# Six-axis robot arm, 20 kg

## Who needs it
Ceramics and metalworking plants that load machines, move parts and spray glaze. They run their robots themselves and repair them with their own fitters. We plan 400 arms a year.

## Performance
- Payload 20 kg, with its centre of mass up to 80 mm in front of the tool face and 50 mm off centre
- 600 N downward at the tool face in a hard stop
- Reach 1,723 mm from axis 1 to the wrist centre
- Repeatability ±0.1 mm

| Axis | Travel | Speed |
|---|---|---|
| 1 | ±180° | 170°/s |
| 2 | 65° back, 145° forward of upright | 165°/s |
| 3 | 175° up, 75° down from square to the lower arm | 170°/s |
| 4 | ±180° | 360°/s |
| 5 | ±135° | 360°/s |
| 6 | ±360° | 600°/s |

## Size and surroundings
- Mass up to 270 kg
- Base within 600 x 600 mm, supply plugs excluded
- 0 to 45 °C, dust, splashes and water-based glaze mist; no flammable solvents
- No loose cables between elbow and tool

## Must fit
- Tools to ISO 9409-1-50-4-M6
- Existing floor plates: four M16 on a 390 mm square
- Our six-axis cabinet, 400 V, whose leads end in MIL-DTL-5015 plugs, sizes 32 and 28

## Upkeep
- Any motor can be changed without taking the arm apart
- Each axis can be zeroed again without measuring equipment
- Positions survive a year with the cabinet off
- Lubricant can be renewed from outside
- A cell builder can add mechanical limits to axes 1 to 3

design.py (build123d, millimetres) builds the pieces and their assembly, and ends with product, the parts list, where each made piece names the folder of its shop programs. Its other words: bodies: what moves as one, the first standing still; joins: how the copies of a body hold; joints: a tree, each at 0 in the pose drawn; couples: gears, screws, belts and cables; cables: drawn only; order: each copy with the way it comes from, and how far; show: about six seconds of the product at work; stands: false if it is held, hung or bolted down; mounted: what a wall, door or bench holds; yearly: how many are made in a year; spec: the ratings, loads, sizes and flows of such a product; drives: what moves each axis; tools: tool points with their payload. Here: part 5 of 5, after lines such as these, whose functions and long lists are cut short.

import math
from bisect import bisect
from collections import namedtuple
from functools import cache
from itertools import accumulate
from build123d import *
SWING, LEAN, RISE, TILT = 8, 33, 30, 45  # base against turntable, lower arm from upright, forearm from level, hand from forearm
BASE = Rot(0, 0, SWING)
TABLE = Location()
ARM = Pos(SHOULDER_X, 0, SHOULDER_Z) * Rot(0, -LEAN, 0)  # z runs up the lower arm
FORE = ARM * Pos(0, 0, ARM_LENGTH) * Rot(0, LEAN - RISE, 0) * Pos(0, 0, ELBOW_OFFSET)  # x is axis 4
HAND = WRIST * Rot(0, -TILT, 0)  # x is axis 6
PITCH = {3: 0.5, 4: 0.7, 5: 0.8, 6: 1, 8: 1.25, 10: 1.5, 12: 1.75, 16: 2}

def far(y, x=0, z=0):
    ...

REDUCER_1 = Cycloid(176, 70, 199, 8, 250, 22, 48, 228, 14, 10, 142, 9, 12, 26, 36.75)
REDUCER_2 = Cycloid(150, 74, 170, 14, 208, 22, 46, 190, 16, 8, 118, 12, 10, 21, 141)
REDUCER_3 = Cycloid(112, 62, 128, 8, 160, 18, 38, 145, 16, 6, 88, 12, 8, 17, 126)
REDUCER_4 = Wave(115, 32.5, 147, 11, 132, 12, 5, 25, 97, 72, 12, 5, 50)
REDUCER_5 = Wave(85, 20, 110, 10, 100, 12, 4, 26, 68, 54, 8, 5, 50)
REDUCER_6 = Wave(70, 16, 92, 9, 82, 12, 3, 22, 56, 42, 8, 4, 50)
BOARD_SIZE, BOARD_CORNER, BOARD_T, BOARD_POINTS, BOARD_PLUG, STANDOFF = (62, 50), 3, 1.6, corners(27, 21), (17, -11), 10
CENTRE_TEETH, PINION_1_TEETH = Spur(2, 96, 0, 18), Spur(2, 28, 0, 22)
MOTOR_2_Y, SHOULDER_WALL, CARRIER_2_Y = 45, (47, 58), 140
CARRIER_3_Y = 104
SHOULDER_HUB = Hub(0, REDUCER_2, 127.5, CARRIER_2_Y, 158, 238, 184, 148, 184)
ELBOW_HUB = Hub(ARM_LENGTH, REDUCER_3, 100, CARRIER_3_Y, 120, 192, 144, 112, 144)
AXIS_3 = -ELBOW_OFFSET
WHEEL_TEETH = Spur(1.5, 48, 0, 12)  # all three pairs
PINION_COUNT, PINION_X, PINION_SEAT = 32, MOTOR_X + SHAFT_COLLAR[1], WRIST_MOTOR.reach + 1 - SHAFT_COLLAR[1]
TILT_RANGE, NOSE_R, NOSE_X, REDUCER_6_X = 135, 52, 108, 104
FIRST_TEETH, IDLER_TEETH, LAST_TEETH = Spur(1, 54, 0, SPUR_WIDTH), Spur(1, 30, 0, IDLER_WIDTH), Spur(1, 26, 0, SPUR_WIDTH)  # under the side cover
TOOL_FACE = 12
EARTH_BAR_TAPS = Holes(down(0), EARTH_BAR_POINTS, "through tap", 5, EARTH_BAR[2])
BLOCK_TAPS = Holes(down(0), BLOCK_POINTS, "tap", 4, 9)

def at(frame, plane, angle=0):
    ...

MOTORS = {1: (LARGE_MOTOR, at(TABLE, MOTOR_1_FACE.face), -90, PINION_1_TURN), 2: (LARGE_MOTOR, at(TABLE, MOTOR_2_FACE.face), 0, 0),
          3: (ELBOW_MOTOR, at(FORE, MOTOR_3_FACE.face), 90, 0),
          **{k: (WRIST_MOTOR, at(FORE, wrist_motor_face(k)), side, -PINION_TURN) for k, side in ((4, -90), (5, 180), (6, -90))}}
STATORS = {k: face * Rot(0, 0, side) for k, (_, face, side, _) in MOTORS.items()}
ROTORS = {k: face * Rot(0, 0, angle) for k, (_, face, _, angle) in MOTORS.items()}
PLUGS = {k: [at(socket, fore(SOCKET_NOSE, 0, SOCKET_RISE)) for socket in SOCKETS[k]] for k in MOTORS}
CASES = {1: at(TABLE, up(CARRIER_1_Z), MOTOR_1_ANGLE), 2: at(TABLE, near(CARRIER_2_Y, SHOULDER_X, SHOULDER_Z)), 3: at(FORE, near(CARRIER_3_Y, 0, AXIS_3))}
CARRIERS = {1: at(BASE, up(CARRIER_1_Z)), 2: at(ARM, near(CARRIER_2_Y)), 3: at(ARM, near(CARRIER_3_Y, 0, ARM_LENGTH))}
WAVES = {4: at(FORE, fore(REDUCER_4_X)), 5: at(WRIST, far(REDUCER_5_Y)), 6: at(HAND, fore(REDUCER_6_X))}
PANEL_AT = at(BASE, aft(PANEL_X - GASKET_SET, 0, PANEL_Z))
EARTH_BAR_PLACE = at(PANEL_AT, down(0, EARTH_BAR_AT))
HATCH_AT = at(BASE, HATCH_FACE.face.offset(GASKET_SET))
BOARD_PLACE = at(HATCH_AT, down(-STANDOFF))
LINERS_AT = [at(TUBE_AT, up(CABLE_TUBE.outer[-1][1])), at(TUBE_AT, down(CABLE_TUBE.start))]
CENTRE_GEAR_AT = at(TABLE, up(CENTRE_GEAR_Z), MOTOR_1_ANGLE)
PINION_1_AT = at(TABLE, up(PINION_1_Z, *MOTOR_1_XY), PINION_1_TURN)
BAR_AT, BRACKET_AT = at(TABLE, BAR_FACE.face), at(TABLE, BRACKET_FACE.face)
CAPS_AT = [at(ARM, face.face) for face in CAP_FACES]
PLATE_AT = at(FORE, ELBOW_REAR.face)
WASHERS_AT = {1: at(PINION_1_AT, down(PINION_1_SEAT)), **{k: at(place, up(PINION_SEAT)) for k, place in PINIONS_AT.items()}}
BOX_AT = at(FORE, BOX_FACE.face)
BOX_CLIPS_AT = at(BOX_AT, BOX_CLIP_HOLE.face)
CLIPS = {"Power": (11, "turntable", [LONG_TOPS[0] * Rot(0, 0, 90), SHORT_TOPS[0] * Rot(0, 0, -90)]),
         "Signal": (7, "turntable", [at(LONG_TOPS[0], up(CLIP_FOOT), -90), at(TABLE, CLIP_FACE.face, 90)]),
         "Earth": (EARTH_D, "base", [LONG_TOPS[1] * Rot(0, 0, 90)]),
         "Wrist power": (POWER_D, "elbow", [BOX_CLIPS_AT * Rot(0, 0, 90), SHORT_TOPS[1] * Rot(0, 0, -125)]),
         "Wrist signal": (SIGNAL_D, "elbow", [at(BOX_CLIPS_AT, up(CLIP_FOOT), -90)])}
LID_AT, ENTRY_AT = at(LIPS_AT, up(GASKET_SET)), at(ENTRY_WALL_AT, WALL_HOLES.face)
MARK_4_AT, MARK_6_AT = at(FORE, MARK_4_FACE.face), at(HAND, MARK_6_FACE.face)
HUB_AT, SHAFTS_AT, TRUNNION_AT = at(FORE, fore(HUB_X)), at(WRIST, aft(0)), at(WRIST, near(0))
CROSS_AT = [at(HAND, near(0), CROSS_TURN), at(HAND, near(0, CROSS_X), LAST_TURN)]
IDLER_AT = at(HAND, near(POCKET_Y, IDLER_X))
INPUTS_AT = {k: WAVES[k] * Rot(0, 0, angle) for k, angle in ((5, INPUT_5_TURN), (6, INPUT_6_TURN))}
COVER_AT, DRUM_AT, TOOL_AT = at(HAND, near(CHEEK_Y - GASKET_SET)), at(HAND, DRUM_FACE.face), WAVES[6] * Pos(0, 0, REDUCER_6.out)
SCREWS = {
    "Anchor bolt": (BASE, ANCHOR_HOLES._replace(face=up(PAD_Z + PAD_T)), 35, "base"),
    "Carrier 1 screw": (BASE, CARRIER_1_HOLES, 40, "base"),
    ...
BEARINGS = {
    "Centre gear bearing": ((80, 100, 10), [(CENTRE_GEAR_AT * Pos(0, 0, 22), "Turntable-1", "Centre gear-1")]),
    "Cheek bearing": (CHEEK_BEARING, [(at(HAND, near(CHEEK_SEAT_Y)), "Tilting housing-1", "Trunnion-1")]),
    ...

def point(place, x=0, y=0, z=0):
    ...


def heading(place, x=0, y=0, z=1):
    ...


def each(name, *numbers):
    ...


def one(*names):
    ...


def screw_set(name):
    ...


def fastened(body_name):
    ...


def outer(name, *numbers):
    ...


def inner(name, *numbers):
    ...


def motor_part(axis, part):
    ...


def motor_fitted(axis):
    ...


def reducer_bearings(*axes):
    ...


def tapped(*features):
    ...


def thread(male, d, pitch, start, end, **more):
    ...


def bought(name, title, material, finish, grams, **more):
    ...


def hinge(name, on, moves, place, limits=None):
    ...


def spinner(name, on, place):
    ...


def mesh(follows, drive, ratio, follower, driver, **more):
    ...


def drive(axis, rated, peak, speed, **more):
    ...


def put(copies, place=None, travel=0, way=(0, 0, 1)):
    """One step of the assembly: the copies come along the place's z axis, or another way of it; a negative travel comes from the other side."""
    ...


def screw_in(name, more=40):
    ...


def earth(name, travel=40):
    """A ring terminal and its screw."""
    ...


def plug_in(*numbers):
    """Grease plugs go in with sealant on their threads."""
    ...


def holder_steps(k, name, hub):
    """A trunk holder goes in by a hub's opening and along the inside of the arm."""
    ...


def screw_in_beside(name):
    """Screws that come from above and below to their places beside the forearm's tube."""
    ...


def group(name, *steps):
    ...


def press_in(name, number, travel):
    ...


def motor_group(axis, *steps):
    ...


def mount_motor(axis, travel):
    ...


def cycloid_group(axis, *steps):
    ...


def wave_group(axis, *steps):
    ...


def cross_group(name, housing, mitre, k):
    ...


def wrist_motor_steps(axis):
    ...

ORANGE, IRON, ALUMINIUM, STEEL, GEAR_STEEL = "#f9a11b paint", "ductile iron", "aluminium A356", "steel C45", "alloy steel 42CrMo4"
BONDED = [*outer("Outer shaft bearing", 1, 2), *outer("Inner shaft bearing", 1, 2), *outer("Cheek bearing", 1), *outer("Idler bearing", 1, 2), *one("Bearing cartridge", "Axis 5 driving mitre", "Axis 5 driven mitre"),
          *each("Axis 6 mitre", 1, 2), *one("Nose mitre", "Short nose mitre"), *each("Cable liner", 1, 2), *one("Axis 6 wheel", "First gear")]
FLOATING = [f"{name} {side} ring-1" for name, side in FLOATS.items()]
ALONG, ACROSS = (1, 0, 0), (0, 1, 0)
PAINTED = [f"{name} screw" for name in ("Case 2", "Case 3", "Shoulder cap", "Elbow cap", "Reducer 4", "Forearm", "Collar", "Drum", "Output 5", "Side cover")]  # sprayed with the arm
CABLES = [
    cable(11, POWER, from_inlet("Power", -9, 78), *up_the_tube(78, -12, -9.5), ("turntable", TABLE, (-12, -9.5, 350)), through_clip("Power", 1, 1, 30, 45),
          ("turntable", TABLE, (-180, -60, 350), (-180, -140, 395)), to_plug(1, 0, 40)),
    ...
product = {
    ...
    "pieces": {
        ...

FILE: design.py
        **{name: piece for kind, (d, *_) in CLIPS.items() for name, piece in bought(f"{kind} clip", f"P-clip DIN 3016, rubber-lined, for a cable of {d}", "steel", "zinc steel", d - 2).items()},
        **bought("Earth bar", "brass earth bar, 10 terminals to 6 mm2, two fixing threads M5", "brass", "brass", 50, threads=tapped(EARTH_BAR_TAPS)),
        **bought("Standoff", "brass spacer M3 x 10, hexagonal, threaded through", "brass", "brass", 1.8, threads=thread(False, 3, PITCH[3], (0, 0, 0), (0, 0, STANDOFF))),
        **bought("Grommet", "slit strain-relief grommet for a 40 mm hole, cables 16, 12 and 5, 3 mm panel", "rubber", "black rubber", 11),
        **bought("Bracket grommet", "slit strain-relief grommet for a 40 mm hole, cables 16, 12 and 5, 5 mm panel", "rubber", "black rubber", 13),
        **bought("Motor plug", "M23 power plug, 8 poles, keyed, 630 V 28 A, with cable clamp", "brass", "chrome", 95, threads=thread(False, 23, 1, (0, 0, 0), (0, 0, 10))),
        **bought("Encoder plug", "M23 signal plug, 12 poles, keyed otherwise than the power plug, 160 V 7 A, with cable clamp", "brass", "chrome", 85, threads=thread(False, 23, 1, (0, 0, 0), (0, 0, 10))),
        **bought("Power inlet", "circular panel connector MIL-DTL-5015 size 32, keyed, 35 poles (7 of 23 A, 28 of 13 A), 500 V, with backshell and cable clamp", "aluminium", "dark grey paint", 190),
        **bought("Signal inlet", "circular panel connector MIL-DTL-5015 size 28, keyed, 37 poles, 250 V 13 A, with backshell and cable clamp", "aluminium", "dark grey paint", 140),
        **bought("Cable entry", "split cable entry frame, sealed, with strain relief, 78 x 50, nine cables", "plastic", "black plastic", 35),
        **bought("Connector block", "modular connector frame with clip-in modules of 34 x 15, keyed, 56 poles and earth, 400 V 16 A", "plastic", "black plastic", 90, threads=tapped(BLOCK_TAPS)),
        "Dowel": {"bought": "ISO2338 5x16"}, "Mark dowel": {"bought": "ISO2338 3x8"}, **bought("Case dowel", "hardened dowel pin 8 m6 x 24, ISO 8734", "steel", "steel", 9.4),
        **{name: {"bought": f"ISO4762 M{holes.size}x{length}", **({"finish": ORANGE} if name in PAINTED else {})} for name, (_, holes, length, _) in SCREWS.items()},
        **bought("Anchor bolt", "floor anchor bolt M16, hexagon head, drawn down to the floor", "steel", "zinc steel", 95),  # it goes on into the foundation
    },
    "bodies": {
        "base": one("Base"),

        "turntable": [*one("Turntable", "Reducer 1 case", "Case 1 O-ring", "Reducer 2 case", "Case 2 O-ring", "Cable tube seal", "Rim block", "Long peg", "Short peg", "Harness bracket", "Bracket grommet", "Vent plug"),
                      *one("Long post", "Short post"), *each("Power clip", 1, 2), *each("Signal clip", 1, 2),
                      *outer("Centre gear bearing", 1), *each("Grease nipple", 1, 2), *reducer_bearings(1, 2), *motor_fitted(1), *motor_fitted(2), *fastened("turntable")],
        "centre gear": [*one("Centre gear", "Reducer 1 input"), *inner("Centre gear bearing", 1), *fastened("centre gear")],
        "rotor 1": [*motor_part(1, "rotor"), "Axis 1 pinion-1", "Large washer-1", *fastened("rotor 1")],
        "lower arm": [*one("Lower arm", "Reducer 2 carrier", "Carrier 2 O-ring", "Reducer 3 carrier", "Carrier 3 O-ring"), *each("Shoulder cap", 1, 2), *each("Elbow cap", 1, 2), *each("Grommet", 1, 2),
                      *each("Trunk holder", 1, 2), *each("Holder nut", 1, 2), *each("Grease plug", 2, 3), *each("Earth lug", 3, 4), *fastened("lower arm")],
        **{f"rotor {k}": [*motor_part(k, "rotor"), f"Reducer {k} input-1", *fastened(f"rotor {k}")] for k in (2, 3)},
        "elbow": [*one("Elbow housing", "Reducer 3 case", "Case 3 O-ring", "Motor plate", "Motor plate O-ring", "Reducer 4 housing", "Reducer 4 O-ring", "Cable box", "Cable box lid", "Cable entry", "Connector block", "Axis 4 mark"),
                  *one("Entry wall", "Trunk wall", "Lid gasket"), *each("Earth lug", 5, 6), *each("Mark dowel", 1, 2), *each("Case dowel", 1, 2),
                  "Short post-2", *each("Wrist power clip", 1, 2), *one("Wrist signal clip", "Clip nut"), "Grommet-3", "Grease nipple-3", *each("Lock nut", *range(1, 9)), *each("Filler plug", 1, 2), *each("Dowel", 1, 2), *outer("Inner shaft bearing", 1), *reducer_bearings(3, 4),
                  *[copy for k in (3, 4, 5, 6) for copy in motor_fitted(k)], *fastened("elbow")],
        **{f"rotor {k}": [*motor_part(k, "rotor"), f"Axis {k} pinion-1", f"Small washer-{k - 3}", *fastened(f"rotor {k}")] for k in (4, 5, 6)},
        "input 4": [*one("Axis 4 wheel", "Reducer 4 input"), *fastened("input 4")],
        "forearm": [*one("Forearm", "Forearm hub", "Reducer 4 output", "Hub O-ring", "Neck sleeve", "Neck sleeve O-ring", "Wrist body", "Trunnion", "Trunnion O-ring", "Reducer 5 housing", "Reducer 5 O-ring"), *each("Dowel", 3, 4), *each("Outer shaft seal", 1, 2),
                    *outer("Outer shaft bearing", 1, 2), *outer("Cross shaft bearing", 1, 2), *inner("Cheek bearing", 1), *each("Grease plug", 4, 5), *reducer_bearings(5), *fastened("forearm")],
        "outer shaft": [*one("Outer shaft", "Axis 5 wheel", "Axis 5 driving mitre", "Large shim", "Inner shaft seal"), *each("Large key", 1, 2), *each("Large circlip", 1, 2), *inner("Outer shaft bearing", 1, 2), *outer("Inner shaft bearing", 2)],
        "inner shaft": [*one("Inner shaft", "Axis 6 wheel", "Axis 6 mitre", "Small shim", "Small circlip", "Small key", "Long key"), *inner("Inner shaft bearing", 1, 2)],
        "input 5": [*one("Reducer 5 input", "Axis 5 driven mitre", "Middle shim"), "Large key-3"],
        "first gear": ["Cross shaft-1", "First gear-1", "Axis 6 mitre-2", *each("Small shim", 2, 5), "Small circlip-2", "Small key-2", "Long key-2", *inner("Cross shaft bearing", 1, 2)],
        "hand": [*one("Tilting housing", "Reducer 5 output", "Drum cover", "Cheek seal", "Bearing cartridge", "Idler pin", "Side cover", "Side cover gasket", "Axis 6 mark", "Reducer 6 housing", "Reducer 6 O-ring"),
                 *outer("Cheek bearing", 1), *outer("Cross shaft bearing", 3, 4), *inner("Idler bearing", 1, 2), "Small shim-7", "Small circlip-4", "Grease plug-6", *each("Mark dowel", 3, 4), *reducer_bearings(6), *fastened("hand")],
        "idler": ["Idler gear-1", *outer("Idler bearing", 1, 2)],
        "last gear": ["Cross shaft-2", "Last gear-1", "Nose mitre-1", *each("Small shim", 3, 6), "Small circlip-3", "Small key-3", "Long key-3", *inner("Cross shaft bearing", 3, 4)],
        "input 6": ["Reducer 6 input-1", "Short nose mitre-1", "Small shim-4", "Small key-4"],
        "flange": [*one("Tool flange", "Reducer 6 output"), *fastened("flange")],
    },
    "joins": [[*pair, "glue" if pair[0] in BONDED else "press"] for pair in (
        *[(race(name, k + 1)[0], piece) for name, (_, places) in BEARINGS.items() for k, (_, *pieces) in enumerate(places) for race, piece in zip((outer, inner), pieces) if race(name, k + 1)[0] not in FLOATING],
        ("Cable tube seal-1", "Turntable-1"), ("Outer shaft seal-1", "Forearm hub-1"), ("Outer shaft seal-2", "Neck sleeve-1"), ("Cheek seal-1", "Tilting housing-1"),
        ("Dowel-1", "Elbow housing-1"), ("Dowel-2", "Elbow housing-1"), ("Dowel-3", "Forearm hub-1"), ("Dowel-4", "Forearm-1"), ("Case dowel-1", "Elbow housing-1"), ("Case dowel-2", "Elbow housing-1"),
        ("Inner shaft seal-1", "Outer shaft-1"), ("Axis 5 driving mitre-1", "Outer shaft-1"), ("Axis 5 driven mitre-1", "Reducer 5 input-1"),
        ("Axis 6 mitre-1", "Inner shaft-1"), ("Axis 6 mitre-2", "Cross shaft-1"), ("Nose mitre-1", "Cross shaft-2"), ("Short nose mitre-1", "Reducer 6 input-1"),
        ("Axis 6 wheel-1", "Inner shaft-1"), ("First gear-1", "Cross shaft-1"),
        ("Grommet-3", "Trunk wall-1"), ("Bracket grommet-1", "Harness bracket-1"), ("Cable liner-1", "Cable tube-1"), ("Cable liner-2", "Cable tube-1"),
        ("Mark dowel-1", "Elbow housing-1"), ("Mark dowel-2", "Elbow housing-1"), ("Mark dowel-3", "Tilting housing-1"), ("Mark dowel-4", "Tilting housing-1"),
        ("Idler pin-1", "Tilting housing-1"), ("Bearing cartridge-1", "Tilting housing-1"))]
             + [[wall, "Cable box-1", "weld"] for wall in one("Entry wall", "Trunk wall")]
             + [[f"Grommet-{k + 1}", half, "snap"] for k, cap in enumerate(("Shoulder cap", "Elbow cap")) for half in each(cap, 1, 2)],
    "joints": [
        hinge("axis 1", "base", "turntable", CARRIERS[1], [SWING - 180, SWING + 180]),
        hinge("axis 2", "turntable", "lower arm", at(ARM, far(CARRIER_2_Y)), [LEAN - 65, LEAN + 145]),
        hinge("axis 3", "lower arm", "elbow", at(FORE, far(CARRIER_3_Y, 0, AXIS_3)), [RISE - LEAN - 175, RISE - LEAN + 75]),
        hinge("axis 4", "elbow", "forearm", WAVES[4], [-180, 180]),
        hinge("axis 5", "forearm", "hand", TRUNNION_AT, [-TILT - TILT_RANGE, TILT_RANGE - TILT]),
        hinge("axis 6", "hand", "flange", WAVES[6], [-360, 360]),
        spinner("centre gear", "turntable", CENTRE_GEAR_AT), *[spinner(f"rotor {k}", "turntable" if k < 3 else "elbow", ROTORS[k]) for k in MOTORS],
        spinner("input 4", "elbow", WAVES[4]), spinner("outer shaft", "forearm", SHAFTS_AT), spinner("input 5", "forearm", WAVES[5]),
        spinner("inner shaft", "forearm", SHAFTS_AT), spinner("first gear", "forearm", CROSS_AT[0]), spinner("idler", "hand", IDLER_AT),
        spinner("last gear", "hand", CROSS_AT[1]), spinner("input 6", "hand", WAVES[6]),
    ],
    # The wrist is a differential. Motors 5 and 6 also turn 1.5 times as far as axis 4, and motor 6 1.5 times as far as axis 5; each couple here has only its main driver
    "couples": [
        mesh("centre gear", "axis 1", -REDUCER_1.ratio, "Reducer 1 input-1", "Reducer 1 carrier-1", unit=True),
        mesh("rotor 1", "centre gear", -CENTRE_TEETH.teeth / PINION_1_TEETH.teeth, "Axis 1 pinion-1", "Centre gear-1"),
        mesh("rotor 2", "axis 2", -REDUCER_2.ratio, "Reducer 2 input-1", "Reducer 2 carrier-1", unit=True),
        mesh("rotor 3", "axis 3", REDUCER_3.ratio, "Reducer 3 input-1", "Reducer 3 carrier-1", unit=True),
        mesh("input 4", "axis 4", -REDUCER_4.ratio, "Reducer 4 input-1", "Reducer 4 output-1", unit=True),
        mesh("rotor 4", "input 4", WHEEL_TEETH.teeth / PINION_COUNT, "Axis 4 pinion-1", "Axis 4 wheel-1"),
        mesh("input 5", "axis 5", REDUCER_5.ratio, "Reducer 5 input-1", "Reducer 5 output-1", unit=True),
        mesh("outer shaft", "input 5", -1, "Axis 5 driving mitre-1", "Axis 5 driven mitre-1"),
        mesh("rotor 5", "outer shaft", -WHEEL_TEETH.teeth / PINION_COUNT, "Axis 5 pinion-1", "Axis 5 wheel-1"),
        mesh("input 6", "axis 6", -REDUCER_6.ratio, "Reducer 6 input-1", "Reducer 6 output-1", unit=True),
        mesh("last gear", "input 6", -1, "Nose mitre-1", "Short nose mitre-1"),
        mesh("idler", "last gear", -LAST_TEETH.teeth / IDLER_TEETH.teeth, "Idler gear-1", "Last gear-1"),
        mesh("first gear", "idler", -IDLER_TEETH.teeth / FIRST_TEETH.teeth, "First gear-1", "Idler gear-1"),
        mesh("inner shaft", "first gear", -1, "Axis 6 mitre-1", "Axis 6 mitre-2"),
        mesh("rotor 6", "inner shaft", -WHEEL_TEETH.teeth / PINION_COUNT, "Axis 6 pinion-1", "Axis 6 wheel-1"),
    ],
    # Rated and peak torque pass neither the reducer's rating nor what the motor gives through its gearing. The ranges are the controller's; axes 1 to 3 have seats for the stops that a cell may need.
    # The controller keeps the tool's acceleration so low that reducer 4's output bearing, which carries 200 N m at rest, stays under its 580.
    # Motor 6 turns with axis 4 as well as with axis 5
    "drives": [drive(1, 900, 2450, 170), drive(2, 1000, 2500, 165), drive(3, 400, 1029, 170), drive(4, 76, 216, 360),
               drive(5, 51, 127, 360, **{"with": "axis 4"}), drive(6, 33, 73, 600, **{"with": "axis 5"})],
    "tools": [{"on": "Tool flange-1", "at": point(TOOL_AT, z=TOOL_FACE), "payload_kg": 20}],
    "cables": CABLES,
    # The harness is made up beforehand, and its axis 1 leads get their plugs once they are through the tube. The trunks drop into the bracket's slot and the holders, and
    # their modules pass the box's wall; the slit grommets and the caps' halves close round them. The steps leave the cables out
    "order": [
        group("turntable", put("Turntable-1"), put("Cable tube seal-1", TABLE, -100),
              cycloid_group(1, put("Centre gear-1", TABLE, 40), screw_in("Centre gear screw"), press_in("Centre gear bearing", 1, 20)), put("@reducer 1", TABLE, -90), screw_in("Case 1 screw")),
        group("cable tube", put("Cable tube-1"), *[put(f"Cable liner-{k + 1}", place, 90) for k, place in enumerate(LINERS_AT)]),
        put("Base-1"), put("@turntable", TABLE, 80), screw_in("Carrier 1 screw", 170), put("Cable tube gasket-1", BASE, -180), put("@cable tube", BASE, -340), screw_in("Cable tube screw", 170),
        *earth("Earth screw", 170), put("Long post-2", BASE, -180), put("Earth clip-1", BASE, -130), screw_in("Earth clip screw", 120), *earth("Supply earth screw"), *plug_in(1),
        group("connector plate", put("Connector plate-1"), put(one("Power inlet", "Signal inlet"), PANEL_AT, 50), screw_in("Power inlet screw"), screw_in("Signal inlet screw"),
              put("Earth bar-1", EARTH_BAR_PLACE, 30), screw_in("Earth bar screw")),
        put("Connector gasket-1", PANEL_AT, 30), put("@connector plate", PANEL_AT, 80), screw_in("Connector plate screw"),
        group("battery cover", put("Battery cover-1"), put(each("Standoff", 1, 2, 3, 4), HATCH_AT, -40), screw_in("Standoff screw"), put("Battery board-1", BOARD_PLACE, 40), screw_in("Board screw")),
        put("Battery gasket-1", HATCH_AT, 30), put("@battery cover", HATCH_AT, 60), screw_in("Battery cover screw"),
        put(each("Foot pad", 1, 2, 3, 4), BASE, 40), screw_in("Anchor bolt"),
        put(one("Grease nipple", "Vent plug"), TABLE, 40), put("Grease nipple-2", STATORS[2], 80),
        put("Harness bracket-1", TABLE, 30), screw_in("Bracket screw", 130),
        put(one("Long post", "Short post"), TABLE, 30), put(each("Power clip", 1, 2), TABLE, 20), put("Signal clip-1", TABLE, 20), screw_in("Long post screw"), screw_in("Short post screw"),
        put("Signal clip-2", TABLE, -20, ALONG), screw_in("Ring clip screw"),
        motor_group(1, put("Axis 1 pinion-1", PINION_1_AT, -70), put("Large washer-1", WASHERS_AT[1], 80), screw_in("Pinion 1 screw", 80)), *mount_motor(1, 150),
        put("Rim block-1", BAR_AT, 30), screw_in("Rim block screw"), put("Long peg-1", TABLE, -30, ALONG), put("Short peg-1", TABLE, 30, ALONG),
        cycloid_group(2), put("@reducer 2", CASES[2], -70), screw_in("Case 2 screw"), motor_group(2), *mount_motor(2, 130), screw_in("Input gear 2 screw"),
        group("lower arm", put("Lower arm-1"), *plug_in(2, 3), *holder_steps(1, "Lower", SHOULDER_HUB), *holder_steps(2, "Upper", ELBOW_HUB)),
        put("@lower arm", CASES[2], -60), screw_in("Carrier 2 screw", 100), *earth("Shoulder earth screw", 100),
        group("wrist",
              group("drive shafts", put("Outer shaft-1"), press_in("Inner shaft bearing", 2, -20), put("Inner shaft-1", SHAFTS_AT, 680), put("Inner shaft seal-1", SHAFTS_AT, 40),
                    group("neck sleeve", put("Neck sleeve-1"), press_in("Outer shaft bearing", 2, -20), put("Outer shaft seal-2", SHAFTS_AT, 90), put("Neck sleeve O-ring-1", SHAFTS_AT, -20)), put("@neck sleeve", SHAFTS_AT, -130),
                    put(one("Large shim", "Small shim"), SHAFTS_AT, -40),
                    put(one("Large key", "Small key", "Long key"), SHAFTS_AT, 30, ALONG), put("Axis 5 driving mitre-1", SHAFTS_AT, -40), put("Axis 6 mitre-1", SHAFTS_AT, -25)),
              group("tilting housing", put("Tilting housing-1"), *plug_in(6), put(each("Mark dowel", 3, 4), MARK_6_AT, 20), put("Idler pin-1", IDLER_AT, 30),
                    cross_group("cartridge", "Bearing cartridge-1", "Nose mitre-1", 2), put("@cartridge", IDLER_AT, 70)),
              put("Wrist body-1"), *plug_in(4, 5), put("@drive shafts", SHAFTS_AT, 130), put("@tilting housing", HAND, 150, ALONG),
              put("Trunnion O-ring-1", TRUNNION_AT, 50), cross_group("trunnion", "Trunnion-1", "Axis 6 mitre-2", 1), put("@trunnion", TRUNNION_AT, 70), screw_in("Trunnion screw"),
              wave_group(5, put("Middle shim-1", WAVES[5], -30), put("Large key-3", INPUTS_AT[5], 20, ALONG), put("Axis 5 driven mitre-1", WAVES[5], -30)), put("@reducer 5", WAVES[5], 80), screw_in("Reducer 5 screw"),
              put("Drum cover-1", DRUM_AT, 30), screw_in("Drum screw"), screw_in("Output 5 screw"), put("Cheek seal-1", TRUNNION_AT, 50), press_in("Cheek bearing", 1, 40),
              group("idler", put("Idler gear-1"), press_in("Idler bearing", 1, 20), press_in("Idler bearing", 2, 20)), put("@idler", IDLER_AT, 30), put("Small shim-7", IDLER_AT, 20),
              put(one("First gear", "Last gear"), IDLER_AT, 30), put(each("Small circlip", 2, 3, 4), IDLER_AT, 20),
              put("Side cover gasket-1", COVER_AT, 30), put("Side cover-1", COVER_AT, 30), screw_in("Side cover screw"),
              wave_group(6, put("Small shim-4", WAVES[6], -25), put("Small key-4", INPUTS_AT[6], 20, ALONG), put("Short nose mitre-1", WAVES[6], -25)), put("@reducer 6", WAVES[6], 60), screw_in("Reducer 6 screw"),
              put("Tool flange-1", TOOL_AT, 30), screw_in("Tool flange screw"), put("Axis 6 mark-1", MARK_6_AT, 30), screw_in("Axis 6 mark screw")),
        group("upper arm", put("Elbow housing-1"), put(each("Dowel", 1, 2), PLATE_AT, 30), put(["Grease nipple-3", *each("Filler plug", 1, 2)], FORE, -30, ACROSS),
              wave_group(4, put("Axis 4 wheel-1", WAVES[4], -20), screw_in("Wheel 4 screw")), put("@reducer 4", WAVES[4], 70), screw_in("Reducer 4 screw"), put("Hub O-ring-1", HUB_AT, 20),
              group("hub", put("Forearm hub-1"), press_in("Outer shaft bearing", 1, 40), put(["Outer shaft seal-1", "Dowel-3"], HUB_AT, 30)), put("@hub", HUB_AT, 30), screw_in("Hub screw"),
              put("Forearm-1", HUB_AT, 30), *screw_in_beside("Forearm screw"), put("Dowel-4", HUB_AT, 30), put("@wrist", HUB_AT, 600), *screw_in_beside("Collar screw"),
              put("Large circlip-1", PLATE_AT, 60), {"put": ["Large key-2"], "path": [heading(SHAFTS_AT, 6, 0, 0), heading(SHAFTS_AT, 0, 0, 60)]},
              put("Axis 5 wheel-1", PLATE_AT, 60), put("Large circlip-2", PLATE_AT, 40), put("Axis 6 wheel-1", PLATE_AT, 40), put("Small circlip-1", PLATE_AT, 30),
              group("motor plate", put("Motor plate-1"), press_in("Inner shaft bearing", 1, -20), put("Motor plate O-ring-1", PLATE_AT, -20)), put("@motor plate", PLATE_AT, 40), screw_in("Motor plate screw"),
              *wrist_motor_steps(6), *wrist_motor_steps(4), *wrist_motor_steps(5),
              put("Short post-2", PLATE_AT, 30), put("Wrist power clip-2", PLATE_AT, 20), screw_in("Plate clip screw"),
              cycloid_group(3), put("@reducer 3", CASES[3], -120), screw_in("Case 3 screw"), put(each("Case dowel", 1, 2), CASES[3], -60), motor_group(3), *mount_motor(3, 70), screw_in("Input gear 3 screw"),
              put(each("Mark dowel", 1, 2), MARK_4_AT, 20), put("Axis 4 mark-1", MARK_4_AT, 30), screw_in("Axis 4 mark screw"),
              group("cable box", put("Cable box-1"), put("Entry wall-1", ENTRY_AT, 20), put("Trunk wall-1", ENTRY_AT, -20), put("Cable entry-1", ENTRY_AT, 30), screw_in("Cable entry screw"),
                    *[{"put": each("Lock nut", *pair), "path": [heading(ENTRY_AT, z=-15), heading(BOX_AT, z=70)]} for pair in ((3, 4), (1, 2))],
                    put("Wrist power clip-1", BOX_CLIPS_AT, 20), put("Wrist signal clip-1", BOX_CLIPS_AT, 20), screw_in("Box clip screw"),
                    {"put": ["Clip nut-1"], "path": [heading(BOX_CLIPS_AT, z=-15), heading(BOX_AT, z=70)]},
                    put("Connector block-1", BOX_AT, 90), screw_in("Connector block screw")),
              put("@cable box", BOX_AT, 30), screw_in("Cable box screw", 80), *earth("Box earth screw", 80), *earth("Elbow earth screw")),
        put("@upper arm", CASES[3], 60), screw_in("Carrier 3 screw", 100), *earth("Arm earth screw", 100),
        *[step for k, cap in enumerate(("Shoulder cap", "Elbow cap")) for step in (put(each(cap, 1, 2), CAPS_AT[k], 30), screw_in(f"{cap} screw"), put(f"Grommet-{k + 1}", CAPS_AT[k], 30))],
        put("Bracket grommet-1", TABLE, 30, ACROSS), put("Grommet-3", BOX_AT, 30, ACROSS),
        put("Lid gasket-1", BOX_AT, 30), put("Cable box lid-1", BOX_AT, 30), screw_in("Lid screw"), put(each("Lock nut", 5, 6, 7, 8), LID_AT, -15),
        *[put([f"Motor plug-{k}", f"Encoder plug-{k}"], PLUGS[k][0], 20) for k in MOTORS],
    ],
    "show": [
        {"move": {"axis 2": 62, "axis 3": 5, "axis 5": -90}, "seconds": 1.1},
        {"move": {"axis 2": 78, "axis 3": 12, "axis 6": 180}, "seconds": 0.7},
        {"move": {"axis 1": -100, "axis 2": 42, "axis 3": -10, "axis 4": 90}, "seconds": 1.2},
        {"move": {"axis 1": 85, "axis 2": 60, "axis 3": 5, "axis 4": -90}, "seconds": 1.6},
        {"move": {"axis 1": 50, "axis 2": 40, "axis 4": 0}, "seconds": 0.6},
        {"move": {"axis 1": 25, "axis 2": 20, "axis 6": 0}, "seconds": 0.5},
        {"move": {"axis 1": 0, "axis 2": 0, "axis 3": 0, "axis 5": 0}, "seconds": 0.6},
    ],
    "stands": False,
    "mounted": ["Base-1", *screw_set("Anchor bolt")],
    "spec": {"grams": 220000, "volts": 400, "watts": 3000, "mates": [["Tool flange-1", "PCD 50"]],
             "loads": [{"on": "Tool flange-1", "newtons": 600, "way": [0, 0, -1], "at": point(TOOL_AT, z=TOOL_FACE)}]},  # the payload at three times its weight
}
